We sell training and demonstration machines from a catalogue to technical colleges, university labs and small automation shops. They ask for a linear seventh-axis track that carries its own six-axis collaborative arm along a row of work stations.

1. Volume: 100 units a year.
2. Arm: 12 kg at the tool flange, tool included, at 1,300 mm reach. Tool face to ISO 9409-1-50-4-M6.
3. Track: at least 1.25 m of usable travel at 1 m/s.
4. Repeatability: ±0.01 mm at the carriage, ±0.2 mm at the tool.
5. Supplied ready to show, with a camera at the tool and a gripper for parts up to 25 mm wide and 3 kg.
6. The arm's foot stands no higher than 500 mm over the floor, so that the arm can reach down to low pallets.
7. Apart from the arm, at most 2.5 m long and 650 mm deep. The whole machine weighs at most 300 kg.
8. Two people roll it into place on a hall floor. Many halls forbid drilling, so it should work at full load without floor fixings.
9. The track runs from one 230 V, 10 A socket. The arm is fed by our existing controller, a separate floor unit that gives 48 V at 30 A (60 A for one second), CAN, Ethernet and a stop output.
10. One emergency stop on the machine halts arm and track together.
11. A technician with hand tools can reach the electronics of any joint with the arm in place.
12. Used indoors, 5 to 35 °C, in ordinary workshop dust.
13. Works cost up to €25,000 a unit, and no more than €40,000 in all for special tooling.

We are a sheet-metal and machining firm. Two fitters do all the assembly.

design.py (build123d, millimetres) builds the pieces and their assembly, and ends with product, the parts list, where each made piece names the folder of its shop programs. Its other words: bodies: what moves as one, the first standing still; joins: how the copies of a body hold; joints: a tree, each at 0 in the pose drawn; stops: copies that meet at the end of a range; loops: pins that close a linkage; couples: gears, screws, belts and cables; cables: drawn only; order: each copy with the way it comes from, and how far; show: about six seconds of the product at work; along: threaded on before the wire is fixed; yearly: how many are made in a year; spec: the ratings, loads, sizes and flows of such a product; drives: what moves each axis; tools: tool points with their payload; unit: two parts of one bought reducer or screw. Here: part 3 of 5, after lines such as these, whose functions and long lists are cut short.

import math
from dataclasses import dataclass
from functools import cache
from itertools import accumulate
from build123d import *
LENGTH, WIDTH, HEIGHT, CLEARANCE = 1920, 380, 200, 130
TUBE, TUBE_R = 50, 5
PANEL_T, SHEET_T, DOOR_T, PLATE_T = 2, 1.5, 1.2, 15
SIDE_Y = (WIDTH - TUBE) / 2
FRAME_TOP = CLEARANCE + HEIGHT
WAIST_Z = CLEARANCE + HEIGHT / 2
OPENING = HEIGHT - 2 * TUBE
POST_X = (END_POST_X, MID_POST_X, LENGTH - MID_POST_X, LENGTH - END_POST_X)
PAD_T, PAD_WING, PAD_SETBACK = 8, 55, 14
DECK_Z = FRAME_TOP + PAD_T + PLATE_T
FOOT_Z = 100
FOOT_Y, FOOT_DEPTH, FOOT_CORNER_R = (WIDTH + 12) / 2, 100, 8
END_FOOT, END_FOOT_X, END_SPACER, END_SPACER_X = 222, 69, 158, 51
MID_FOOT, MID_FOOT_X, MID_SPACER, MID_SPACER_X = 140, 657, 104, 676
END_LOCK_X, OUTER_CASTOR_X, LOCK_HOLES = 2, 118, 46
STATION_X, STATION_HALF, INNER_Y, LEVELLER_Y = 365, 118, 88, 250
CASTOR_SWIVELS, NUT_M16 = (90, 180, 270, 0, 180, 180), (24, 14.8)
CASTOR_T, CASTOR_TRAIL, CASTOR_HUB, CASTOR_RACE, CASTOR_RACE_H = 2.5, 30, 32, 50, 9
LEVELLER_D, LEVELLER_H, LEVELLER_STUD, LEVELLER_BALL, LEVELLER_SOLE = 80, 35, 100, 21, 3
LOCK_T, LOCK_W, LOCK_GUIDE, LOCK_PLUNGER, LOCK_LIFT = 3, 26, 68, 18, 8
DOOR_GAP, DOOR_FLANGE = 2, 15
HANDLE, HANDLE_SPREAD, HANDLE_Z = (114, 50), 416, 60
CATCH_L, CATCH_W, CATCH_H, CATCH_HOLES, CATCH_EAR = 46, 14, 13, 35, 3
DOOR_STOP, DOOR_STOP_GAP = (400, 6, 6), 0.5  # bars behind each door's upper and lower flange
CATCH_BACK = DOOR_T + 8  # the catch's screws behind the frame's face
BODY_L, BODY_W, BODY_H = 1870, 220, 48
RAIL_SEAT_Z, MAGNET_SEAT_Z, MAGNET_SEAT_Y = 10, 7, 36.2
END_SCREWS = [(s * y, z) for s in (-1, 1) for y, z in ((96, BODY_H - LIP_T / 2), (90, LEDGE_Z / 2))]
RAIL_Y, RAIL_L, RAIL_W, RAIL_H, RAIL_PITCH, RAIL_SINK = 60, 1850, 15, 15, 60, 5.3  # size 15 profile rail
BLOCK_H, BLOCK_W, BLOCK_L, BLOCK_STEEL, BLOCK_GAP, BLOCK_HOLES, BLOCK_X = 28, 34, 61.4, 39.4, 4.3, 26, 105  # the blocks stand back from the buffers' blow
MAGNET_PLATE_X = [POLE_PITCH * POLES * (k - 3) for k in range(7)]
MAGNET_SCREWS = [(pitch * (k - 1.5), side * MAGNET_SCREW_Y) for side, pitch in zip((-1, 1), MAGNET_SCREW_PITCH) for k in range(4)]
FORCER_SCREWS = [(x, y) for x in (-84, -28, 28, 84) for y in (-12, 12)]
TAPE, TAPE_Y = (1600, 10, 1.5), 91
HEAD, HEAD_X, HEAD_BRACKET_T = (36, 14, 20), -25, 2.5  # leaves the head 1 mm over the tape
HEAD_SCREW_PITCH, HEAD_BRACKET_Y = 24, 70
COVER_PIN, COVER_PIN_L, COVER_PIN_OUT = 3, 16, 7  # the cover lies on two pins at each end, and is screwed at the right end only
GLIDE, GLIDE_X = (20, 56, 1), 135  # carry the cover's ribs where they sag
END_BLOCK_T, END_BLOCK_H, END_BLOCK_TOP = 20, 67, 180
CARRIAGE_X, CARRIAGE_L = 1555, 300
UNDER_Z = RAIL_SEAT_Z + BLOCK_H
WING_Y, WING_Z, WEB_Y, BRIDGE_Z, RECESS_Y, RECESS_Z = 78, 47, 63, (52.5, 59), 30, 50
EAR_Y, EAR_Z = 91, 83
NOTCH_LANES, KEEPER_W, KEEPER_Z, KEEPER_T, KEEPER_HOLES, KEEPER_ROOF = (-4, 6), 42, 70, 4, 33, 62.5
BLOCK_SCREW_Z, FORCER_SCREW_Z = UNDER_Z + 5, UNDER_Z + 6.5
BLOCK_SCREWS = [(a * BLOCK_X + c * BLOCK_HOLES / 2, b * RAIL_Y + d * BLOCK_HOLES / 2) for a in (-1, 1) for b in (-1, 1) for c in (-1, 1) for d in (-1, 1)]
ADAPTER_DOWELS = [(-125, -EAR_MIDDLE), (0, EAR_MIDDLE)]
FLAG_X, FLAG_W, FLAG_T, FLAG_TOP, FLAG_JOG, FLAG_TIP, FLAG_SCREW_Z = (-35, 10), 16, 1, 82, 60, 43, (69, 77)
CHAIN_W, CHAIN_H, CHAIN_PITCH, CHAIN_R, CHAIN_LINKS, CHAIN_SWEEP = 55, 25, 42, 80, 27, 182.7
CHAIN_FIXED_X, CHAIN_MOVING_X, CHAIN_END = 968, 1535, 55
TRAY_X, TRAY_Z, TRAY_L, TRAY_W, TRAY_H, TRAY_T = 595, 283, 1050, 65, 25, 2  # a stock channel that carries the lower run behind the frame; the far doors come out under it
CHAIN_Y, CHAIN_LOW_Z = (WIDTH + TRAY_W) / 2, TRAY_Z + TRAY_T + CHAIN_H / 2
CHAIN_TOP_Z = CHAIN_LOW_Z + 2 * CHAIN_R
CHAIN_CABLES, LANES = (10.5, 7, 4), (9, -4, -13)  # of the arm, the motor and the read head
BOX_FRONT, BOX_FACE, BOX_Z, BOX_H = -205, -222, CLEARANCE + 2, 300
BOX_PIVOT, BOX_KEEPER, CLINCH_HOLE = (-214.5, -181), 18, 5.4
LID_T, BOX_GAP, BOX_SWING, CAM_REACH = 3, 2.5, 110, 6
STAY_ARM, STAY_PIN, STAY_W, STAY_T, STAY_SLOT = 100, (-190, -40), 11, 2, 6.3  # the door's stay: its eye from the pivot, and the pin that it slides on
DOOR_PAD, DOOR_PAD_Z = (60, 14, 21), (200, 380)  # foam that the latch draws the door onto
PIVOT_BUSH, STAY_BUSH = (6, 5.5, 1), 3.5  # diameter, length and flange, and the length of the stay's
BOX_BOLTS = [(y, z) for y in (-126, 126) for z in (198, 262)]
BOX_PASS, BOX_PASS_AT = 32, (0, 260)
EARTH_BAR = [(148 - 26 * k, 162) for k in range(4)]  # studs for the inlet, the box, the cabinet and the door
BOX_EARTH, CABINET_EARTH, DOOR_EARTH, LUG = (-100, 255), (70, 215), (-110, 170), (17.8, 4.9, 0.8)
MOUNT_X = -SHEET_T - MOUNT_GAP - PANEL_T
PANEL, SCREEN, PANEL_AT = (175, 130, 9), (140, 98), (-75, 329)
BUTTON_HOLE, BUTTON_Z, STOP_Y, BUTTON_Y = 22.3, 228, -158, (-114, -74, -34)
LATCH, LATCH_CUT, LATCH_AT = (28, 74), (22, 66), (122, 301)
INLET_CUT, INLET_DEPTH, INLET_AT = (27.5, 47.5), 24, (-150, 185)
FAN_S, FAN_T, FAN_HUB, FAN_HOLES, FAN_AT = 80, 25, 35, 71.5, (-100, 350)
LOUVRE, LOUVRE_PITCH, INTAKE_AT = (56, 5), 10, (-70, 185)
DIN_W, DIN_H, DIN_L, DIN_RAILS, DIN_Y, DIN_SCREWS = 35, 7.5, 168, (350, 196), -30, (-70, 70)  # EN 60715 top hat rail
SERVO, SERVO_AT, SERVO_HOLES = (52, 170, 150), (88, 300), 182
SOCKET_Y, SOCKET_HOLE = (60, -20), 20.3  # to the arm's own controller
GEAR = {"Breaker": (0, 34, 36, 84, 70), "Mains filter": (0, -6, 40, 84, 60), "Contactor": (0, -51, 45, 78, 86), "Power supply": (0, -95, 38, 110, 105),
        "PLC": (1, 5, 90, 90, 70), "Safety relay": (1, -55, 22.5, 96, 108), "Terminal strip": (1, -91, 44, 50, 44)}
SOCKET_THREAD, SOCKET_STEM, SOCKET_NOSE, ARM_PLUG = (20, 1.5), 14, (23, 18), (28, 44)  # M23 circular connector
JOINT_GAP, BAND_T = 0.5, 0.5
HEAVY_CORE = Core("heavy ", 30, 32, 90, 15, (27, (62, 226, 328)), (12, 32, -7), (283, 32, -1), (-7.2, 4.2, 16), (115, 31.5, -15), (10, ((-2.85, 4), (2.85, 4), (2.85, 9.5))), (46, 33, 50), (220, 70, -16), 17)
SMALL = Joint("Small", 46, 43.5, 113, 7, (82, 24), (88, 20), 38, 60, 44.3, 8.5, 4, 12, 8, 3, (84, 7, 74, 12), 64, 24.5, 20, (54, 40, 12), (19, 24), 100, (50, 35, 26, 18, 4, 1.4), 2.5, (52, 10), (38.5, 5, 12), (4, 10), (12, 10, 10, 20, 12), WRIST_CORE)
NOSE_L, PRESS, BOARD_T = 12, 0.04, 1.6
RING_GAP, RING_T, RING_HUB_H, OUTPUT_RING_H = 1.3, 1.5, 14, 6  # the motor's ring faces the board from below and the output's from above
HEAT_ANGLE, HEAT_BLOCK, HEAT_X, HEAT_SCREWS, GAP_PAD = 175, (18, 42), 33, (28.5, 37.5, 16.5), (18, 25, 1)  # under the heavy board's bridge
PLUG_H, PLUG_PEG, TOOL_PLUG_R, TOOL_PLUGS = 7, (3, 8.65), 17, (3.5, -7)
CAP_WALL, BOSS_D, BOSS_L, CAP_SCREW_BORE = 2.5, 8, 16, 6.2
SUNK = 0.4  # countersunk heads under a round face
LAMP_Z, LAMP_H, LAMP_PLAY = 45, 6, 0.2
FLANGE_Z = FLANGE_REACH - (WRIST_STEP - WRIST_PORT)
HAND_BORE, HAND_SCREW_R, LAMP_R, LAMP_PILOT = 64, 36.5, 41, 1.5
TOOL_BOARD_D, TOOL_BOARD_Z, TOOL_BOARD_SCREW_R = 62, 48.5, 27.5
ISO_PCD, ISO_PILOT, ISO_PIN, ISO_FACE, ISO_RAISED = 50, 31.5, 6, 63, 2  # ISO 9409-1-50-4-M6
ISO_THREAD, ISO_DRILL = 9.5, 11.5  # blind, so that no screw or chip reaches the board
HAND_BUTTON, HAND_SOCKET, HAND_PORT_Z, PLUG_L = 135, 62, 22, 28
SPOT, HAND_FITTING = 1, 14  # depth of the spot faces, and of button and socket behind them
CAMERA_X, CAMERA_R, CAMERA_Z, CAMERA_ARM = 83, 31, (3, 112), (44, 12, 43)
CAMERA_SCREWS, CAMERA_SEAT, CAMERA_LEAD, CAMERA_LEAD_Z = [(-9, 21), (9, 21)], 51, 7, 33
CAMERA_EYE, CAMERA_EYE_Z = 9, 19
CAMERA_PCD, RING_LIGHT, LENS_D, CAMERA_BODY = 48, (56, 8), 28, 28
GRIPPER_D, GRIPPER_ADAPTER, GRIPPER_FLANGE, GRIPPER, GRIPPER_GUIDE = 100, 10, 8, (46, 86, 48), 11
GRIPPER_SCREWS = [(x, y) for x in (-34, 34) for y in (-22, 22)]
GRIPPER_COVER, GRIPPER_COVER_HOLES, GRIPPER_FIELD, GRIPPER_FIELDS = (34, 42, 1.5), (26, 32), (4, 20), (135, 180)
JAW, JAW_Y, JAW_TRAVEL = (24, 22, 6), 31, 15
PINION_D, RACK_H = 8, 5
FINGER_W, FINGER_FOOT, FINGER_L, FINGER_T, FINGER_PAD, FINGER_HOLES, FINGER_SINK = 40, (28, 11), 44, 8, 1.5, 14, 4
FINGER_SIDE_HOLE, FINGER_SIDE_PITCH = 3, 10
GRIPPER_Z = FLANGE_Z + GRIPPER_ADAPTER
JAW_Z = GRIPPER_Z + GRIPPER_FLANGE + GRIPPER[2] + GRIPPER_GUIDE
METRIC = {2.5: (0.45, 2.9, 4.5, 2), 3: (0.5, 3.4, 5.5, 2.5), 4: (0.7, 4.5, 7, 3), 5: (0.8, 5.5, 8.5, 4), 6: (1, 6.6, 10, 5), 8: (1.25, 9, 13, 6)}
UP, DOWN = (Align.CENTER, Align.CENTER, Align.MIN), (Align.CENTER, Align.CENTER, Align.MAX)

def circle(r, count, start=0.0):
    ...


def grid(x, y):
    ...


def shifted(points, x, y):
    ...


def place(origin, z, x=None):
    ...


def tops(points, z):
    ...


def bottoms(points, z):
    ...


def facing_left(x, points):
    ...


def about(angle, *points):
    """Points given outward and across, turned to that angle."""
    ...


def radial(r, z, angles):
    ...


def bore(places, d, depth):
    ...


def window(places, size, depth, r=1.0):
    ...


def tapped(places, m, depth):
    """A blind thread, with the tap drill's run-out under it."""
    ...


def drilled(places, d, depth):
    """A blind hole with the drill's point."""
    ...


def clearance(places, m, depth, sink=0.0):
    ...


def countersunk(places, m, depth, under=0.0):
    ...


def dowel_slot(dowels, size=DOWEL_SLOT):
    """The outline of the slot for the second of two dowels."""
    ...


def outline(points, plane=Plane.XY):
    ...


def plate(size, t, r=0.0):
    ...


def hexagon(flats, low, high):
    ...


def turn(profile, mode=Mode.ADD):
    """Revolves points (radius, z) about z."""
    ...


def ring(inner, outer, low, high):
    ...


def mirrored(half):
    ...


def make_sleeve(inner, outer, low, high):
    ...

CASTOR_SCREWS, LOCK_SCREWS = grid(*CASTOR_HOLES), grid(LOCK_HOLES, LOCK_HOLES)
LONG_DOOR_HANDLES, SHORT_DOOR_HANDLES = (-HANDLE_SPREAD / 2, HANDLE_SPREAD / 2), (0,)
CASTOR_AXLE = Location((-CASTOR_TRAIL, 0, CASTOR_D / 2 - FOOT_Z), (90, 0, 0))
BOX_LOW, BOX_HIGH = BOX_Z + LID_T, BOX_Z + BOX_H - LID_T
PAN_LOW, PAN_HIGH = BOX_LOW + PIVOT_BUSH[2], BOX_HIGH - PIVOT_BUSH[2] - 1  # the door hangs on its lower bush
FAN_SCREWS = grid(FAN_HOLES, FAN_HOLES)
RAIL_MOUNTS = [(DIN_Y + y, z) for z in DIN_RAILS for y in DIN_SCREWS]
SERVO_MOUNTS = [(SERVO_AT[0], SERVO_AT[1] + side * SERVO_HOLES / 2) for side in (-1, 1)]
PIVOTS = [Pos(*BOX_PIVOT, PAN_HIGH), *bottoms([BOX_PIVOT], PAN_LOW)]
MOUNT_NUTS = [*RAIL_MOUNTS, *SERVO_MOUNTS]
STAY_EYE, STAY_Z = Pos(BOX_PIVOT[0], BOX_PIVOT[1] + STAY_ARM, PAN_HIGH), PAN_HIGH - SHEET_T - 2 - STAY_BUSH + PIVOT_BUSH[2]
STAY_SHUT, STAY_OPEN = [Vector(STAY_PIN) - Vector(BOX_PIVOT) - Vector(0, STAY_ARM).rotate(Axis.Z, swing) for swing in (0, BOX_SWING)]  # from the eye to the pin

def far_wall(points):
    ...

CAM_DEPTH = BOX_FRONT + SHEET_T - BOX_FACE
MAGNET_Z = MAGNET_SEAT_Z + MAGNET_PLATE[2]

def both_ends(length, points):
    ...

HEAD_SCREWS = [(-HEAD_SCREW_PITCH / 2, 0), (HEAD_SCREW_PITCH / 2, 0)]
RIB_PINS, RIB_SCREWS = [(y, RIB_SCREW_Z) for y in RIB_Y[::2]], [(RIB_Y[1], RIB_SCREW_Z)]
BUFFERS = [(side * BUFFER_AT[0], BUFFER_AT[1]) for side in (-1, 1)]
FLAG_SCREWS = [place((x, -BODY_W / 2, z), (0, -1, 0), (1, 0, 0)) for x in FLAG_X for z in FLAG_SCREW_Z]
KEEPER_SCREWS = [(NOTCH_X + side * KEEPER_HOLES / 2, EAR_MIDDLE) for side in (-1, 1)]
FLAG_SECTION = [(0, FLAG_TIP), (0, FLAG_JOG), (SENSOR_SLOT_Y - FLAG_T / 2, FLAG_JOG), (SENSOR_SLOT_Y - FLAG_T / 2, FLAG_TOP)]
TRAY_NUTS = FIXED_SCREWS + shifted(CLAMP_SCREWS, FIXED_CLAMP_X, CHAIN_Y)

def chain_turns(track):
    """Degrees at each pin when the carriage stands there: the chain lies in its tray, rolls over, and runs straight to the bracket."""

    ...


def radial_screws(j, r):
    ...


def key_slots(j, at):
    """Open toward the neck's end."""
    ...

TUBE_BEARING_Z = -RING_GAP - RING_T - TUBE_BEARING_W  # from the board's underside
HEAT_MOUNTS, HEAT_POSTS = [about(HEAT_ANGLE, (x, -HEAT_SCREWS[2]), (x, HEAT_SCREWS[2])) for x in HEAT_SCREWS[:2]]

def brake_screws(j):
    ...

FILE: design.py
def make_windings(j):
    inner, outer, tall = j.motor[1] / 2 + 1.3, j.motor[0] / 2 - 2, j.motor[4]
    with BuildPart() as coils:
        for z, way in ((j.stack_z, -1), (j.stack_end, 1)):
            turn([(inner, z), (outer, z), (outer, z + way * 0.7 * tall), (outer - 0.3 * tall, z + way * tall), (inner + 0.3 * tall, z + way * tall), (inner, z + way * 0.7 * tall)])
            with Locations((0, 0, z + way * tall)), PolarLocations((inner + outer) / 2, 18):
                Box(outer - inner + 2, 0.9, tall, mode=Mode.SUBTRACT)  # between the coils
    return coils.part


def make_rotor(j):
    outer = j.motor[1] / 2 - 0.6
    with BuildPart() as magnets:
        turn(ring(j.motor[2] / 2, outer, j.stack_z - 2, j.stack_end + 2))
        with Locations((0, 0, j.stack_z - 2)), PolarLocations(outer, 20):
            Box(4, 0.5, j.motor[3] + 4, align=UP, mode=Mode.SUBTRACT)  # between the magnets
    return magnets.part


def standoffs(core):
    return [circle(core.standoffs[0], 1, angle)[0] for angle in core.standoffs[1]]


def board_screws(core):
    return standoffs(core) + HEAT_POSTS * (core is HEAVY_CORE)


def brake_threads(j):
    """Sizes and places of the tapped holes in a brake's back."""
    return [(2.5, tops(standoffs(j.core), j.brake_end)), *[(3, tops(HEAT_MOUNTS, j.brake_end))] * (j.core is HEAVY_CORE)]


def brake_grip(j):
    return j.lengths[4] - 2 * j.can_screw


def make_brake_magnet(j):
    r, pocket, centre = j.brake[0] / 2, j.brake_screw_r - 2.5, j.core.tail / 2 + 3.5
    with BuildPart() as brake:
        turn([(centre, j.can_end), (r, j.can_end), (r, j.brake_end), (centre, j.brake_end), (centre, j.can_end + 3.7), (pocket, j.can_end + 3.7), (pocket, j.can_end + 1.3), (centre, j.can_end + 1.3)])
        clearance(tops(brake_screws(j), j.brake_end), j.can_screw, j.brake[1], j.brake[1] - brake_grip(j))
        for m, places in brake_threads(j):
            bore(places, m, 7)
    return brake.part


def make_brake_disc(j):
    hole, boss, r = j.core.tail / 2 + 0.03, j.core.tail / 2 + 3, j.brake_screw_r - 3
    with BuildPart() as disc:
        turn([(hole, j.can_end + 0.5), (boss, j.can_end + 0.5), (boss, j.can_end + 1.5), (r, j.can_end + 1.5), (r, j.can_end + 3.5), (boss, j.can_end + 3.5), (boss, j.can_end + 5), (hole, j.can_end + 5)])
        with Locations((0, 0, j.can_end + 0.5)), GridLocations(j.core.flats + 1.1, 0, 2, 1):
            Box(1, 8, 4.5, align=UP)  # flats in the bore
    return disc.part


def ring_hub_profile(core):
    """From the board's underside. It is pressed on the rotor shaft, and holds the motor's ring and the cable tube's bearing."""
    hole, seat, rim, face = (core.hub_seat - PRESS) / 2, core.tube_bearing / 2 + 0.01, core.ring_d / 2 + 0.02, -RING_GAP - RING_T
    return [(hole + 0.3, -RING_HUB_H), (seat + 1.5, -RING_HUB_H), (seat + 1.5, face - 2), (rim + 1, face - 2), (rim + 1, face + 1), (rim, face + 1), (rim, face), (seat + 0.3, face), (seat, face - 0.3),
            (seat, TUBE_BEARING_Z), (hole, TUBE_BEARING_Z), (hole, 0.3 - RING_HUB_H)]


def make_ring_hub(core):
    with BuildPart() as hub:
        turn(ring_hub_profile(core))
    return hub.part


def make_motor_encoder_ring(core):
    return make_sleeve(core.journal, core.ring_d, -RING_GAP - RING_T, -RING_GAP)


def ring_screw(core):
    return radial(core.tube_end / 2 + 3, OUTPUT_RING_H - 2, [180])[0]


def make_output_encoder_ring(core):
    hole, boss = core.tube_end / 2 + 0.01, core.tube_end / 2 + 3
    with BuildPart() as track:
        turn([(hole, 0), (core.ring_d / 2, 0), (core.ring_d / 2, 2), (boss, 2), (boss, OUTPUT_RING_H), (hole, OUTPUT_RING_H)])
        bore([ring_screw(core)], 2.5, 4)
    return track.part


def make_standoff(core):
    with BuildPart() as standoff:
        hexagon(5, 0, core.standoff)
        Cylinder(1.25, 6, align=DOWN)
        bore([Pos(0, 0, core.standoff)], 2.5, 5)
    return standoff.part


def make_driver_board(core):
    with BuildPart() as board:
        turn(ring(core.board_hole / 2, core.board_d / 2, 0, BOARD_T))
        bore(tops(board_screws(core), BOARD_T), 2.7, BOARD_T)
        if core is HEAVY_CORE:
            angle, out, across = core.motor
            bore(tops(about(angle, (out, across + PLUG_PEG[1])), BOARD_T), PLUG_PEG[0], BOARD_T)
    return board.part


def make_heat_block():
    """It stands on the brake and takes the bridge's heat through a pad; x runs outward from the joint's axis."""
    (inner, outer, y), height = HEAT_SCREWS, HEAVY_CORE.standoff
    with BuildPart() as block:
        with BuildSketch():
            with Locations((HEAT_X, 0)):
                RectangleRounded(*HEAT_BLOCK, 2)
        extrude(amount=height)
        window([Pos(HEAT_X, 0, height)], (2 * HEAT_BLOCK[0], GAP_PAD[1] + 0.4), 0.8 * GAP_PAD[2], 0)
        clearance(tops([(inner, -y), (inner, y)], height), 3, height, 5)
        tapped(tops([(outer, -y), (outer, y)], height), 2.5, 6)
    return block.part


def make_arm_plug():
    (nose, tip), (d, length) = SOCKET_NOSE, ARM_PLUG
    with BuildPart() as plug:
        turn([(nose / 2, 5), (d / 2, 5), (d / 2, tip + 2), (d / 2 - 1.5, tip + 3), (d / 2 - 1.5, length - 9), (CHAIN_CABLES[0] / 2 + 2, length), (0, length), (0, tip), (nose / 2, tip)])
    return plug.part


# The hand: z runs outward from the last barrel's mouth, x toward the camera.

HAND_R = SMALL.neck_r + BAND_T

HAND_SCREWS, TOOL_BOARD_SCREWS = circle(HAND_SCREW_R, 4, 22.5), circle(TOOL_BOARD_SCREW_R, 4, 67.5)
ISO_SCREWS, ISO_DOWEL = circle(ISO_PCD / 2, 4, 45), [(ISO_PCD / 2, 0)]
CAMERA_MOUNTS = [place((CAMERA_SEAT, y, z), (1, 0, 0)) for y, z in CAMERA_SCREWS]
HAND_PORTS = ((HAND_BUTTON, 12), (HAND_SOCKET, 8))  # angle, and a thread of 1 mm pitch
LAMP_ANGLES = range(0, 360, 45)
LENS_SCREWS = circle(CAMERA_PCD / 2, 3)
LENS_Z = CAMERA_Z[1] - 2 - RING_LIGHT[1]


def hand_port(angle):
    return radial(HAND_R - SPOT, HAND_PORT_Z, [angle])[0]


def hand_profile():
    j, seat = SMALL, LAMP_Z - LAMP_PILOT
    return [(j.hub[0] + 0.8, JOINT_GAP), (j.neck_r, JOINT_GAP), (j.neck_r, JOINT_GAP + j.band_w), (HAND_R, JOINT_GAP + j.band_w), (HAND_R, LAMP_Z), (LAMP_R + 0.4, LAMP_Z), (LAMP_R, LAMP_Z - 0.4),
            (LAMP_R, seat), (HAND_BORE / 2, seat), (HAND_BORE / 2, -j.hub_end), (j.hub[0], -j.hub_end), (j.hub[0], JOINT_GAP + 0.8)]


def make_hand_housing():
    with BuildPart() as housing:
        turn(hand_profile())
        key_slots(SMALL, Rot(180, 0, 0))
        countersunk([Rot(180, 0, 0) * at for at in radial_screws(SMALL, SMALL.neck_r)], SMALL.screw, SMALL.neck_r - SMALL.hub[0] + 1, SUNK)
        tapped(tops(HAND_SCREWS, LAMP_Z - LAMP_PILOT), 4, 8)
        for angle, thread in HAND_PORTS:
            bore([hand_port(angle) * Pos(0, 0, 2)], thread + 4, 2)
            bore([hand_port(angle)], thread, HAND_R - HAND_BORE / 2)
        bore(CAMERA_MOUNTS, 4, CAMERA_SEAT - HAND_BORE / 2 + 3)
        bore(radial(HAND_R, CAMERA_LEAD_Z, [0]), CAMERA_LEAD, HAND_R - HAND_BORE / 2 + 1)
    return housing.part


def make_lamp_ring():
    return make_sleeve(2 * LAMP_R + 0.2, 2 * HAND_R, LAMP_Z + LAMP_PLAY, LAMP_Z + LAMP_H)


def flange_profile():
    spigot, seat, rim, face = LAMP_R - 0.02, LAMP_Z - LAMP_PILOT, LAMP_Z + LAMP_H, FLANGE_Z - ISO_RAISED
    room = [(0, TOOL_BOARD_Z + 3), (HAND_BORE / 4 + 1, TOOL_BOARD_Z + 3), (HAND_BORE / 4 + 1, TOOL_BOARD_Z + 1), (TOOL_BOARD_SCREW_R - 4.5, TOOL_BOARD_Z + 1), (TOOL_BOARD_SCREW_R - 4.5, TOOL_BOARD_Z)]
    return [*room, (HAND_BORE / 2, TOOL_BOARD_Z), (HAND_BORE / 2, seat), (spigot - 0.4, seat), (spigot, seat + 0.4),
            (spigot, rim), (HAND_R, rim), (HAND_R, face - 1), (HAND_R - 1, face), (ISO_FACE / 2, face), (ISO_FACE / 2, FLANGE_Z), (ISO_PILOT / 2 + 0.5, FLANGE_Z), (ISO_PILOT / 2, FLANGE_Z - 0.5),
            (ISO_PILOT / 2, FLANGE_Z - 6), (0, FLANGE_Z - 6)]


def make_tool_flange():
    with BuildPart() as flange:
        turn(flange_profile())
        clearance(tops(HAND_SCREWS, FLANGE_Z - ISO_RAISED), 4, FLANGE_Z - LAMP_Z, 4.5)
        bore(tops(ISO_SCREWS, FLANGE_Z), 6, ISO_THREAD)
        bore(tops(ISO_SCREWS, FLANGE_Z), 6 - METRIC[6][0], ISO_DRILL)
        bore(tops(ISO_DOWEL, FLANGE_Z), ISO_PIN, 7)
        tapped(bottoms(TOOL_BOARD_SCREWS, TOOL_BOARD_Z), 2.5, 5.5)
        bore(radial(LAMP_R, LAMP_Z + 1.7, LAMP_ANGLES), 3, LAMP_R - HAND_BORE / 2 + 1)  # the lamps shine through these
    return flange.part


def make_tool_board():
    with BuildPart() as board:
        Cylinder(TOOL_BOARD_D / 2, BOARD_T, align=UP)
        bore(tops([(x, -y) for x, y in TOOL_BOARD_SCREWS], BOARD_T), 2.7, BOARD_T)
    return board.part


def make_hand_button():
    with BuildPart() as button:
        turn([(0, -HAND_FITTING), (6, -HAND_FITTING), (6, 0), (7, 0), (7, 1.5), (5, 2), (5, 1), (4.6, 1), (4.6, 3), (0, 3.4)])
    return button.part


def make_hand_socket():
    with BuildPart() as socket:
        turn([(0, -HAND_FITTING), (4, -HAND_FITTING), (4, 0), (5.5, 0), (5.5, 3), (4, 3), (4, 8), (0, 8)])
    return socket.part


def make_hand_plug():
    with BuildPart() as plug:
        turn([(4, 3), (5, 3), (5, 11), (4.3, 12), (4.3, 22), (3, PLUG_L), (0, PLUG_L), (0, 8), (4, 8)])
    return plug.part


def make_camera_housing():
    (low, high), (width, arm_low, arm_high) = CAMERA_Z, CAMERA_ARM
    with BuildPart() as housing:
        with Locations((CAMERA_X, 0, low)):
            Cylinder(CAMERA_R, high - low, align=UP)
        fillet(housing.edges().sort_by(Axis.Z)[0], 12)
        with BuildSketch(Plane.YZ.offset(CAMERA_X)):
            with Locations((0, (arm_low + arm_high) / 2)):
                RectangleRounded(width, arm_high - arm_low, 8)
        extrude(amount=-CAMERA_X + HAND_R / 2)
        Cylinder(HAND_R, high, align=UP, mode=Mode.SUBTRACT)
        bore([Pos(CAMERA_X, 0, high)], RING_LIGHT[0] + 0.6, high - LENS_Z)
        bore([Pos(CAMERA_X, 0, high)], 2 * (CAMERA_R - CAP_WALL), 0.5)
        with Locations((CAMERA_X, 0, low + 6)):
            Cylinder(CAMERA_R - 4, LENS_Z - 12 - low - 6, align=UP, mode=Mode.SUBTRACT)
        bore([Pos(CAMERA_X, 0, LENS_Z)], CAMERA_PCD - 7, 12)
        bore(tops(shifted(LENS_SCREWS, CAMERA_X, 0), LENS_Z), 2.2, 10)
        clearance(CAMERA_MOUNTS, 4, CAMERA_SEAT - HAND_R + 3)
        bore([at * Pos(0, 0, CAMERA_X) for at in CAMERA_MOUNTS], 8, CAMERA_X)
        bore(radial(CAMERA_X, CAMERA_LEAD_Z, [0]), CAMERA_LEAD, CAMERA_X - HAND_R + 1)
        bore([Pos(CAMERA_X, 0, 0) * at for at in radial(CAMERA_R, CAMERA_EYE_Z, (90, 270))], CAMERA_EYE, 1.5)
    return housing.part


def make_ring_light():
    with BuildPart() as light:
        turn(ring(LENS_D / 2, RING_LIGHT[0] / 2, 0, RING_LIGHT[1]))
        clearance(tops(LENS_SCREWS, RING_LIGHT[1]), 3, RING_LIGHT[1], RING_LIGHT[1] - 3)
    return light.part


def make_camera():
    with BuildPart() as camera:
        turn([(0, -14), (LENS_D / 2, -14), (LENS_D / 2, RING_LIGHT[1]), (LENS_D / 2 - 3, RING_LIGHT[1]), (LENS_D / 2 - 5, RING_LIGHT[1] - 3), (0, RING_LIGHT[1] - 2)])
        with Locations((0, 0, -14)):
            Box(CAMERA_BODY, CAMERA_BODY, CAMERA_BODY, align=DOWN)
    return camera.part


# The gripper, in the hand's coordinates.

GUIDE_Z = JAW_Z - GRIPPER_GUIDE
FINGER_SCREWS = [(-FINGER_HOLES / 2, 4), (FINGER_HOLES / 2, 4)]
GRIPPER_ENDS = [place((0, side * GRIPPER[1] / 2, GUIDE_Z - GRIPPER[2] / 2 - 1), (0, side, 0), (1, 0, 0)) for side in (-1, 1)]
GRIPPER_COVER_SCREWS = [at * Pos(x, y) for at in GRIPPER_ENDS for x, y in grid(*GRIPPER_COVER_HOLES)]


def gripper_adapter_profile():
    pilot = ISO_PILOT / 2 - 0.02
    return [(0, FLANGE_Z - 4), (pilot - 0.5, FLANGE_Z - 4), (pilot, FLANGE_Z - 3.5), (pilot, FLANGE_Z), (GRIPPER_D / 2 - 1, FLANGE_Z), (GRIPPER_D / 2, FLANGE_Z + 1), (GRIPPER_D / 2, GRIPPER_Z), (0, GRIPPER_Z)]


def make_gripper_adapter():
    with BuildPart() as adapter:
        turn(gripper_adapter_profile())
        clearance(tops(ISO_SCREWS, GRIPPER_Z), 6, GRIPPER_ADAPTER, 6)
        extrude(Pos(0, 0, FLANGE_Z) * dowel_slot([(0, 0), *ISO_DOWEL]), GRIPPER_ADAPTER, mode=Mode.SUBTRACT)  # the pilot centres it, the flange's dowel only turns it
        bore(tops(GRIPPER_SCREWS, GRIPPER_Z), 5, GRIPPER_ADAPTER)
    return adapter.part


def make_gripper_case():
    with BuildPart() as case:
        turn(ring(0, GRIPPER_D / 2, GRIPPER_Z, GRIPPER_Z + GRIPPER_FLANGE))
        with BuildSketch(Plane.XY.offset(GRIPPER_Z + GRIPPER_FLANGE)):
            RectangleRounded(*GRIPPER[:2], 5)
        extrude(amount=GRIPPER[2])
        clearance(tops(GRIPPER_SCREWS, GRIPPER_Z + GRIPPER_FLANGE), 5, GRIPPER_FLANGE)
        window([Pos(0, 0, GUIDE_Z)], (20.2, 2 * JAW_Y + JAW[1] + 0.2), RACK_H, 0)  # room for the racks
        bore([Pos(0, 0, GUIDE_Z)], 5.05, 4 * RACK_H)
        window(radial(GRIPPER_D / 2, GRIPPER_Z + GRIPPER_FLANGE / 2, GRIPPER_FIELDS), GRIPPER_FIELD, 1.8)
        bore(GRIPPER_COVER_SCREWS, 3, 7)
    return case.part


def make_gripper_cover():
    with BuildPart() as cover:
        plate(GRIPPER_COVER[:2], GRIPPER_COVER[2], 3)
        clearance(tops(grid(*GRIPPER_COVER_HOLES), GRIPPER_COVER[2]), 3, GRIPPER_COVER[2])
    return cover.part


def jaw_tee(play):
    return outline(mirrored([(0, GUIDE_Z), (10 + play, GUIDE_Z), (10 + play, GUIDE_Z + 6 + play), (6 + play, GUIDE_Z + 6 + play), (6 + play, JAW_Z), (0, JAW_Z)]), Plane.XZ)


def make_gripper_guide():
    with BuildPart() as guide:
        with BuildSketch(Plane.XY.offset(GUIDE_Z)):
            RectangleRounded(GRIPPER[0], GRIPPER[1] + 4, 5)
        extrude(amount=GRIPPER_GUIDE)
        for side in (-1, 1):
            extrude(Pos(0, side * (JAW_Y - JAW_TRAVEL / 2), 0) * jaw_tee(0.05), (JAW[1] + JAW_TRAVEL) / 2, both=True, mode=Mode.SUBTRACT)
    return guide.part


def make_gripper_jaw():
    """Its origin is on the tool's axis, with the jaw open toward +y."""
    with BuildPart() as jaw:
        extrude(Pos(0, JAW_Y, 0) * jaw_tee(0), JAW[1] / 2, both=True)
        with Locations((0, JAW_Y, JAW_Z)):
            Box(*JAW, align=UP)
        with Locations((PINION_D / 2 + 0.05, -3, GUIDE_Z)):
            Box(10 - PINION_D / 2 - 0.05, JAW_Y + JAW[1] / 2 + 3, RACK_H - 0.1, align=(Align.MIN, Align.MIN, Align.MAX))  # rack
        bore(tops(shifted(FINGER_SCREWS, 0, JAW_Y), JAW_Z + JAW[2]), 4, JAW[2] - 0.2)
    return jaw.part


def make_gripper_pinion():
    with BuildPart() as pinion:
        turn([(0, GUIDE_Z - 0.1), (PINION_D / 2, GUIDE_Z - 0.1), (PINION_D / 2, GUIDE_Z - RACK_H), (2.5, GUIDE_Z - RACK_H), (2.5, GUIDE_Z - 4 * RACK_H + 1), (0, GUIDE_Z - 4 * RACK_H + 1)])
    return pinion.part


def finger_section():
    (foot, tall), inner = FINGER_FOOT, -FINGER_FOOT[0] / 2
    return [(inner, 0), (inner + foot, 0), (inner + foot, tall), (inner + FINGER_T, tall), (inner + FINGER_T, tall + FINGER_L), (inner, tall + FINGER_L)]


def make_finger():
    with BuildPart() as finger:
        extrude(outline(finger_section(), Plane.YZ), FINGER_W / 2, both=True)
        clearance(tops(FINGER_SCREWS, FINGER_FOOT[1]), 4, FINGER_FOOT[1], FINGER_SINK)
        drilled(both_ends(FINGER_W, [(side * FINGER_SIDE_PITCH / 2, FINGER_FOOT[1] / 2) for side in (-1, 1)]), FINGER_SIDE_HOLE, 6)
    return finger.part


def make_finger_pad():
    with BuildPart() as pad:
        plate((FINGER_W - 2, FINGER_L - 2), FINGER_PAD, 1)
    return pad.part


# Where every copy stands, in the order of assembly.

PLACES, BODIES, JOINS, IDLE = {}, {"frame": []}, [], []
ABOVE, BELOW, RIGHT, LEFT, NEAR, FAR = (0, 0, 1), (0, 0, -1), (1, 0, 0), (-1, 0, 0), (0, -1, 0), (0, 1, 0)


def point(at, *xyz):
    return [round(v, 3) for v in (at * Pos(*xyz)).position]


def heading(at, way):
    return [round(v, 5) + 0.0 for v in (at * Pos(*way)).position - at.position]


def join(kind, firsts, seconds):
    JOINS.extend([a, b, kind] for a, b in zip(firsts, seconds * len(firsts)))


def hinge(body, carrier, at, axis, **words):
    return {"name": body, "type": "hinge", "on": carrier, "moves": body, "at": point(at, 0, 0, 0), "axis": heading(at, axis), **words}


class Bench:
    """A group that is put together by itself. Ways are given in the coordinates of what is put."""

    def __init__(self, name, body):
        self.name, self.body, self.steps = name, body, []

    def stand(self, piece, at, body=None):
        PLACES.setdefault(piece, []).append(at)
        name = f"{piece}-{len(PLACES[piece])}"
        BODIES.setdefault(body or self.body, []).append(name)
        return name

    def put(self, piece, places, way=ABOVE, travel=60, body=None, path=None, **words):
        names, steps = [], {}
        for at in places:
            names.append(self.stand(piece, at, body))
            move = words or ({"path": [heading(at, leg) for leg in path]} if path else {"from": heading(at, way), "travel": travel})
            steps.setdefault(str(move), {"put": [], **move})["put"].append(names[-1])
        self.steps += steps.values()
        return names

    def unit(self, parts, way=ABOVE, travel=60):
        """The parts of one bought unit, each as piece, place and, if it moves, body."""
        names = [self.stand(*part) for part in parts]
        self.steps.append({"put": names, "from": heading(parts[0][1], way), "travel": travel})
        return names

    def take(self, group, at=Location(), way=ABOVE, travel=200, path=None):
        move = {"path": path} if path else {"from": heading(at, way), "travel": travel}
        self.steps += [{"group": group.name, "steps": group.steps}, {"put": ["@" + group.name], **move}]

    def screw(self, kind, m, length, places, at=Location(), body=None, travel=0):
        return self.put(f"{kind} screw M{m}x{length}", [at * p for p in places], travel=travel or length + 2, body=body)


HALF_TURN = Pos(LENGTH, 0, 0) * Rot(0, 0, 180)
LOW_Z, HIGH_Z = CLEARANCE + TUBE / 2, FRAME_TOP - TUBE / 2
STATIONS = (STATION_X, LENGTH - STATION_X)
BEARER_X = [x + side * STATION_HALF for x in STATIONS for side in (-1, 1)]
MODULE, CARRIAGE = Pos(LENGTH / 2, 0, DECK_Z), Pos(CARRIAGE_X, 0, DECK_Z)


def both_sides(places):
    return [*places, *[HALF_TURN * at for at in places]]


def near_pair(x, y, z):
    """A place near the cabinet's left end, and its like near the right end."""
    return [Pos(x, -y, z), Pos(LENGTH - x, -y, z) * Rot(0, 0, 180)]


# Earth studs: the cabinet's, the box's, the door's, and those of the mounting plate. Each lug points along its y.
CABINET_STUD, BOX_STUD = place((PANEL_T, *CABINET_EARTH), RIGHT, FAR), place((BOX_EARTH[0], WIDTH / 2 - SHEET_T, BOX_EARTH[1]), NEAR, LEFT)
DOOR_STUD, BAR_STUDS = place((BOX_FACE + SHEET_T, *DOOR_EARTH), RIGHT, ABOVE), facing_left(MOUNT_X, EARTH_BAR)
ON_FLANGE = Pos(0, 0, 1)


def fit_lugs(bench, seats, path=None):
    for piece, z in (("Earth lug", 0), ("Serrated washer M5", LUG[2]), ("Nut M5", LUG[2] + 1.2)):
        bench.put(piece, [at * Pos(0, 0, z) for at in seats], travel=14, path=path)


def weld_frame():
    """MIG welded, the sheets by stitches; seams in view are dressed flush before the powder coat."""
    frame = Bench("weldment", "frame")

    def across(xs, z):
        return [Pos(x, 0, z) * Rot(0, 0, 180 * (x > LENGTH / 2)) for x in xs]

    low = frame.put("Long tube", both_sides([Pos(LENGTH / 2, -SIDE_Y, LOW_Z)]))
    ties = frame.put("Cross tube", across([*POST_X, *BEARER_X], LOW_Z))
    floor = frame.put("Cabinet floor", [Pos(LENGTH / 2, 0, CLEARANCE + TUBE)])
    stops = both_sides([Pos((left + right) / 2, DOOR_FLANGE + DOOR_STOP_GAP + (DOOR_STOP[1] - WIDTH) / 2, CLEARANCE + TUBE) for left, right in zip(POST_X, POST_X[1:])])
    sills = frame.put("Door stop", stops)
    posts = frame.put("Post", both_sides([Pos(x, -SIDE_Y, WAIST_Z) for x in POST_X]))
    high = frame.put("Long tube", both_sides([Pos(LENGTH / 2, -SIDE_Y, HIGH_Z)]))
    lintels = frame.put("Door stop", [at * Pos(0, 0, OPENING - DOOR_STOP[2]) for at in stops], NEAR)
    beams = frame.put("Cross tube", across(POST_X, HIGH_Z))
    end_pads = frame.put("End pad", both_sides([Pos(x, -SIDE_Y, FRAME_TOP) for x in POST_X[::3]]))
    pads = frame.put("Middle pad", both_sides([Pos(POST_X[1], -SIDE_Y, FRAME_TOP), Pos(POST_X[2], -SIDE_Y, FRAME_TOP + PAD_T) * Rot(0, 180, 0)]), NEAR)
    panels = frame.put("Left panel", [Location()], LEFT) + frame.put("Right panel", [Pos(LENGTH - PANEL_T, 0, 0)], RIGHT)
    join("weld", frame.put("Weld stud", [CABINET_STUD]), panels[:1])
    trough = Bench("trough", "frame")
    tray = trough.put("Chain tray", [Pos(TRAY_X, CHAIN_Y, TRAY_Z)])
    join("press", trough.put("Clinch nut M4", bottoms(TRAY_NUTS, TRAY_Z), travel=10), tray)
    frame.take(trough, way=FAR, travel=80)
    join("weld", tray, high[1:])  # by stitches along the top of its inner wall
    end_spacers = frame.put("End spacer", both_sides(near_pair(END_SPACER_X, SIDE_Y, FOOT_Z + PLATE_T)), BELOW)
    spacers = frame.put("Middle spacer", both_sides(near_pair(MID_SPACER_X, SIDE_Y, FOOT_Z + PLATE_T)), BELOW)
    rests = frame.put("Middle spacer", both_sides([Pos(x, -SIDE_Y, FOOT_Z + PLATE_T) for x in STATIONS]), BELOW)  # over the levelling feet's arms
    bars = frame.put("Bearer bar", [Pos(x, 0, FOOT_Z + PLATE_T) * Rot(0, 0, 90) for x in BEARER_X], BELOW)
    join("weld", frame.put("End foot", both_sides(near_pair(END_FOOT_X, FOOT_Y, FOOT_Z)), BELOW), end_spacers)
    join("weld", frame.put("Middle foot", both_sides(near_pair(MID_FOOT_X, FOOT_Y, FOOT_Z)), BELOW), spacers)
    bearers = frame.put("Castor bearer", both_sides([Pos(x, -INNER_Y, FOOT_Z) for x in STATIONS]), BELOW)
    join("weld", rests, bearers)
    for side in (0, 1):
        join("weld", ties + posts[4 * side:4 * side + 4] + panels + end_spacers[2 * side:2 * side + 2] + spacers[2 * side:2 * side + 2], [low[side]])
        join("weld", beams + posts[4 * side:4 * side + 4] + panels + end_pads[2 * side:2 * side + 2] + pads[2 * side:2 * side + 2], [high[side]])
        join("weld", sills[3 * side:3 * side + 3] + rests[2 * side:2 * side + 2], [low[side]])
        join("weld", lintels[3 * side:3 * side + 3], [high[side]])
    join("weld", ties[:4], floor)
    join("weld", bars, ties[4:])
    join("weld", bars, [bearers[0], bearers[0], bearers[1], bearers[1]])
    join("weld", bars, [bearers[3], bearers[3], bearers[2], bearers[2]])
    return frame


def fit_running_gear():
    cabinet = Bench("cabinet", "frame")
    cabinet.take(weld_frame())
    fit_lugs(cabinet, [CABINET_STUD * ON_FLANGE])
    castors = both_sides([Pos(x, -FOOT_Y, FOOT_Z) for x in (OUTER_CASTOR_X, LENGTH - OUTER_CASTOR_X)] + [Pos(x, -INNER_Y, FOOT_Z) for x in BEARER_X])
    for number, (at, swivel) in enumerate(zip(castors, CASTOR_SWIVELS * 2), 1):
        fork, axle, swivelling, rolling = at * Rot(0, 0, swivel), at * Rot(0, 0, swivel) * CASTOR_AXLE, f"castor {number}", f"wheel {number}"
        cabinet.unit([("Castor plate", at), ("Castor fork", fork, swivelling), ("Castor axle", axle, swivelling), ("Castor wheel", axle, rolling)], BELOW)
        IDLE.extend([hinge(swivelling, "frame", at, ABOVE), hinge(rolling, swivelling, axle, ABOVE)])
    cabinet.put("Cap screw M8x16", [at * Pos(x, y, -CASTOR_T) * Rot(180, 0, 180 * (y > 0)) for at in castors for x, y in CASTOR_SCREWS], path=[(0, 0, 18), (0, 5, 0), (0, 0, FOOT_Z)])
    ends, middles = near_pair(END_LOCK_X, FOOT_Y, FOOT_Z), near_pair(MID_FOOT_X, FOOT_Y, FOOT_Z)
    locks = both_sides([*ends, *middles])
    for at, down in zip(locks, (True, False) * 4):
        state = "Lowered" if down else "Raised"
        parts = cabinet.unit([(f"{state} floor lock", at), ("Floor lock pad", at * Pos(0, 0, LOCK_LIFT * (not down) - FOOT_Z))], BELOW)
        join("glue", parts[1:], parts[:1])
    cabinet.screw("Cap", 6, 16, [at * p for at in locks for p in bottoms(LOCK_SCREWS, -LOCK_T)], travel=FOOT_Z + 20)
    feet = both_sides([Pos(x, -LEVELLER_Y, LEVELLER_H) for x in STATIONS])
    for number, at in enumerate(feet, 1):
        foot = Bench(f"levelling foot {number}", "frame")
        foot.unit([("Levelling stud", at), ("Levelling base", at), ("Levelling sole", at)])
        foot.put("Nut M16", [at * Pos(0, 0, FOOT_Z - LEVELLER_H - NUT_M16[1])])
        cabinet.take(foot, way=BELOW, travel=60)
    cabinet.put("Nut M16", [at * Pos(0, 0, FOOT_Z - LEVELLER_H + PLATE_T) for at in feet], path=[(0, 0, 24), (0, -100, 0)])
    return cabinet


def fit_button(bench, front, head, at):
    bench.unit([(front, at), (head, at)])
    bench.put(front + " nut", [at * Pos(0, 0, -SHEET_T - 5)], BELOW)
    bench.put(front + " contacts", [at], BELOW)


def gear_place(name):
    rail, y = GEAR[name][:2]
    return facing_left(MOUNT_X, [(y, DIN_RAILS[rail])])[0]


SERVO_PLACE, PANEL_PLACE, LATCH_PLACE = facing_left(MOUNT_X, [SERVO_AT])[0], *facing_left(BOX_FACE, [PANEL_AT, LATCH_AT])
STOP_PLACE, *BUTTON_PLACES = facing_left(BOX_FACE, [(y, BUTTON_Z) for y in (STOP_Y, *BUTTON_Y)])
INLET_PLACE, FAN_PLACE = far_wall([INLET_AT])[0], far_wall([FAN_AT])[0] * Pos(0, 0, -SHEET_T) * Rot(180, 0, 0)
SOCKET_PLACES = [place((LENGTH, y, WAIST_Z), RIGHT, FAR) for y in SOCKET_Y]


def fit_control_box(line):
    box = Bench("box", "frame")
    shell = box.put("Box shell", [Location()])
    join("weld", box.put("Box lid", [Pos(0, 0, BOX_Z)], BELOW) + box.put("Box lid", [Pos(0, 0, BOX_HIGH)]), shell)  # TIG, along the corners
    join("weld", box.put("Weld stud", [BOX_STUD]), shell)
    fit_lugs(box, [BOX_STUD * ON_FLANGE], [(0, 0, 40), (150, 0, 0)])
    line.take(box, way=LEFT)
    join("snap", line.put("Grommet", facing_left(-SHEET_T, [BOX_PASS_AT]), travel=220), ["Left panel-1"])

    gear = Bench("switchgear", "frame")
    mount = gear.put("Mounting plate", [Location()])
    join("press", gear.put("Clinch nut M4", [at * Pos(0, 0, -PANEL_T) * Rot(180, 0, 0) for at in facing_left(MOUNT_X, MOUNT_NUTS)], travel=10), mount)
    join("press", gear.put("Clinch stud M5", [at * Pos(0, 0, -PANEL_T) for at in BAR_STUDS], BELOW, 14), mount)
    fit_lugs(gear, BAR_STUDS)
    rails = gear.put("DIN rail", facing_left(MOUNT_X, [(DIN_Y, z) for z in DIN_RAILS]))
    gear.screw("Button", 4, 6, facing_left(MOUNT_X - 1, RAIL_MOUNTS))
    for name in GEAR:
        join("snap", gear.put(name, [gear_place(name)]), [rails[GEAR[name][0]]])
    gear.put("Servo drive", [SERVO_PLACE])
    gear.screw("Cap", 4, 8, facing_left(MOUNT_X - 3, SERVO_MOUNTS))
    gear.screw("Cap", 6, 25, facing_left(MOUNT_X, BOX_BOLTS))
    gear.put("Plate spacer", facing_left(-SHEET_T, BOX_BOLTS), BELOW)
    line.take(gear, way=LEFT, travel=240)
    line.put("Lock nut M6", [place((PANEL_T, y, z), RIGHT, FAR) for y, z in BOX_BOLTS], path=[(0, 0, 100), (-WIDTH, 0, 0)])
    fan = [line.stand("Fan frame", FAN_PLACE), line.stand("Fan rotor", FAN_PLACE)]  # the rotor turns inside its bought unit
    line.steps.append({"put": fan, "path": [[0, -25, 0], [-180, 0, 0]]})
    line.screw("Button", 4, 10, far_wall(shifted(FAN_SCREWS, *FAN_AT)))
    join("snap", line.put("Mains inlet", [INLET_PLACE]), shell)

    front = Bench("box front", "box door")
    pan = front.put("Box door", [Location()])
    join("weld", front.put("Weld stud", [DOOR_STUD]), pan)
    fit_lugs(front, [DOOR_STUD * ON_FLANGE])
    join("press", front.put("Clinch nut M4", [at * Pos(0, 0, -SHEET_T) * Rot(180, 0, 0) for at in [*PIVOTS, STAY_EYE]], travel=10), pan)
    join("glue", front.put("Door pad", [place((BOX_FACE + SHEET_T, (WIDTH - BOX_KEEPER) / 2 - 1, z), RIGHT, ABOVE) for z in DOOR_PAD_Z]), pan)
    seat = Pos(0, 0, STAY_Z - PAN_HIGH) * STAY_EYE
    front.put("Door stay", [seat * Rot(0, 0, math.degrees(math.atan2(STAY_SHUT.Y, STAY_SHUT.X)))], BELOW, 10, "door stay")
    front.put("Stay bush", [seat * Pos(0, 0, -PIVOT_BUSH[2])], BELOW, 10)
    front.screw("Button", 4, 8, [seat * Pos(0, 0, -PIVOT_BUSH[2]) * Rot(180, 0, 0)])
    front.put("Stay pin", [Pos(*STAY_PIN, STAY_Z)], BELOW, 14, "frame")
    case, glass = front.unit([("Touch panel", PANEL_PLACE), ("Touch screen", PANEL_PLACE * Pos(0, 0, PANEL[2] - 2.5))])
    JOINS.extend([[case, pan[0], "snap"], [glass, case, "glue"]])
    fit_button(front, "Stop button", "Stop button head", STOP_PLACE)
    for at in BUTTON_PLACES:
        fit_button(front, "Push button", "Push button cap", at)
    join("snap", front.put("Latch", [LATCH_PLACE]), pan)
    front.put("Latch cam", [LATCH_PLACE * Pos(0, 0, -CAM_DEPTH)], BELOW, body="box latch")
    line.put("Pivot bush", PIVOTS, BELOW, 20, "box door")
    line.take(front, path=[[0, -CAM_REACH - 2, 0], [-130, 0, 0]])
    line.screw("Button", 4, 10, [at * Pos(0, 0, PIVOT_BUSH[1]) for at in PIVOTS], body="box door")
    line.screw("Button", 4, 8, [Pos(*STAY_PIN, BOX_Z + BOX_H)])
    join("magnet", line.put("Dust filter", far_wall([INTAKE_AT])), shell)

    line.put("Arm socket", SOCKET_PLACES)
    line.put("Arm socket nut", [at * Pos(0, 0, -PANEL_T - 5) for at in SOCKET_PLACES], path=[(0, 0, -100), (-WIDTH, 0, 0)])


def fit_doors(line):
    for number, (half, opening) in enumerate((half, k) for half in (Location(), HALF_TURN) for k in range(3)):
        left, right = POST_X[opening:opening + 2]
        catches = [half * place((x + side * TUBE / 2, DOOR_T - WIDTH / 2, WAIST_Z), (side, 0, 0), (0, 0, -side)) for x, side in ((left, 1), (right, -1))]
        magnets = line.put("Magnetic catch", catches, NEAR, 30)
        line.screw("Cap", 3, 6, [at * Pos(x, CATCH_BACK - DOOR_T, CATCH_EAR) for at in catches for x in (-CATCH_HOLES / 2, CATCH_HOLES / 2)])
        at = half * Pos((left + right) / 2, -WIDTH / 2, CLEARANCE + TUBE)
        piece, handles = ("Short door", SHORT_DOOR_HANDLES) if opening == 1 else ("Long door", LONG_DOOR_HANDLES)
        panel = Bench(f"door {number + 1}", "frame")
        sheet = panel.put(piece, [at])
        for pull in [at * place((x, 0, HANDLE_Z), NEAR, RIGHT) for x in handles]:
            join("snap", panel.unit([("Handle cup", pull), ("Handle bezel", pull)])[:1], sheet)
        join("magnet", magnets, sheet)
        line.take(panel, at, NEAR, 60)

def build_carriage():
    slider = Bench("slider", "carriage")
    slider.put("Saddle", [CARRIAGE])
    slider.put("Ball block", [CARRIAGE * Pos(x, y, RAIL_SEAT_Z) for x, y in grid(2 * BLOCK_X, 2 * RAIL_Y)], BELOW)
    slider.screw("Cap", 4, 10, tops(BLOCK_SCREWS, BLOCK_SCREW_Z), CARRIAGE)
    slider.unit([("Forcer core", CARRIAGE), ("Forcer coils", CARRIAGE)], BELOW)
    slider.screw("Cap", 5, 12, tops(FORCER_SCREWS, FORCER_SCREW_Z), CARRIAGE)
    reader, at = Bench("reader", "carriage"), CARRIAGE * Pos(HEAD_X, TAPE_Y, UNDER_Z - HEAD_BRACKET_T)
    reader.put("Read head", [at])
    reader.put("Head bracket", [at])
    reader.screw("Sunk", 3, 8, tops(HEAD_SCREWS, HEAD_BRACKET_T), at)
    slider.take(reader, way=BELOW, travel=40)
    slider.screw("Cap", 3, 8, bottoms(shifted(HEAD_SCREWS, 0, HEAD_BRACKET_Y - TAPE_Y), 0), at)
    slider.put("Cable keeper", [CARRIAGE])
    slider.screw("Cap", 3, 10, tops(KEEPER_SCREWS, KEEPER_Z + KEEPER_T), CARRIAGE)
    join("glue", slider.put("Glide pad", [CARRIAGE * Pos(x, 0, RECESS_Z) for x in (-GLIDE_X, GLIDE_X)]), ["Saddle-1"])
    slider.put("Sensor flag", [CARRIAGE * Pos(0, -BODY_W / 2 - FLAG_SECTION[-1][0], 0)], NEAR)
    slider.screw("Button", 3, 6, [p * Pos(0, 0, FLAG_T) for p in FLAG_SCREWS], CARRIAGE)
    join("press", slider.put("Dowel 6x20", [CARRIAGE * p for p in tops(ADAPTER_DOWELS, EAR_Z - 12)]), ["Saddle-1"])
    return slider


def end_faces(at, length):
    return [at * place((side * length / 2, 0, 0), (side, 0, 0), (0, side, 0)) for side in (-1, 1)]


CHAIN_START, CHAIN_FINISH = Pos(CHAIN_FIXED_X, CHAIN_Y, CHAIN_LOW_Z) * Rot(0, 180, 0), Pos(CHAIN_MOVING_X, CHAIN_Y, CHAIN_TOP_Z)
CHAIN = list(accumulate(chain_turns(0)[1:], lambda at, angle: at * Pos(CHAIN_PITCH, 0, 0) * Rot(0, angle, 0), initial=CHAIN_START))
CHAIN_BODIES = ["frame", *[f"chain {k + 1}" for k in range(CHAIN_LINKS)]]


def lay_magnets(line, x):
    magnets = Bench(f"magnet track {MAGNET_PLATE_X.index(x) + 1}", "frame")
    join("glue", magnets.put("Magnet plate", [MODULE * Pos(x, 0, MAGNET_SEAT_Z)]), magnets.put("Magnet row", [MODULE * Pos(x, 0, MAGNET_Z)]))
    line.take(magnets, travel=120)
    line.screw("Sunk", 4, 10, tops(shifted(MAGNET_SCREWS, x, 0), MAGNET_Z), MODULE)


def fit_module_end(line, side):
    at, end = end_faces(MODULE, BODY_L)[side], Bench(f"module end {side + 1}", "frame")
    block = end.put("End block", [at])
    join("press", end.put(f"Dowel {COVER_PIN}x{COVER_PIN_L}", [at * p for p in tops(RIB_PINS, -COVER_PIN_OUT)], BELOW, 20), block)
    end.put("Buffer", [at * p for p in bottoms(BUFFERS, 0)])
    line.take(end, at)
    line.screw("Cap", 4, 20, tops(END_SCREWS, END_BLOCK_T / 2), at)
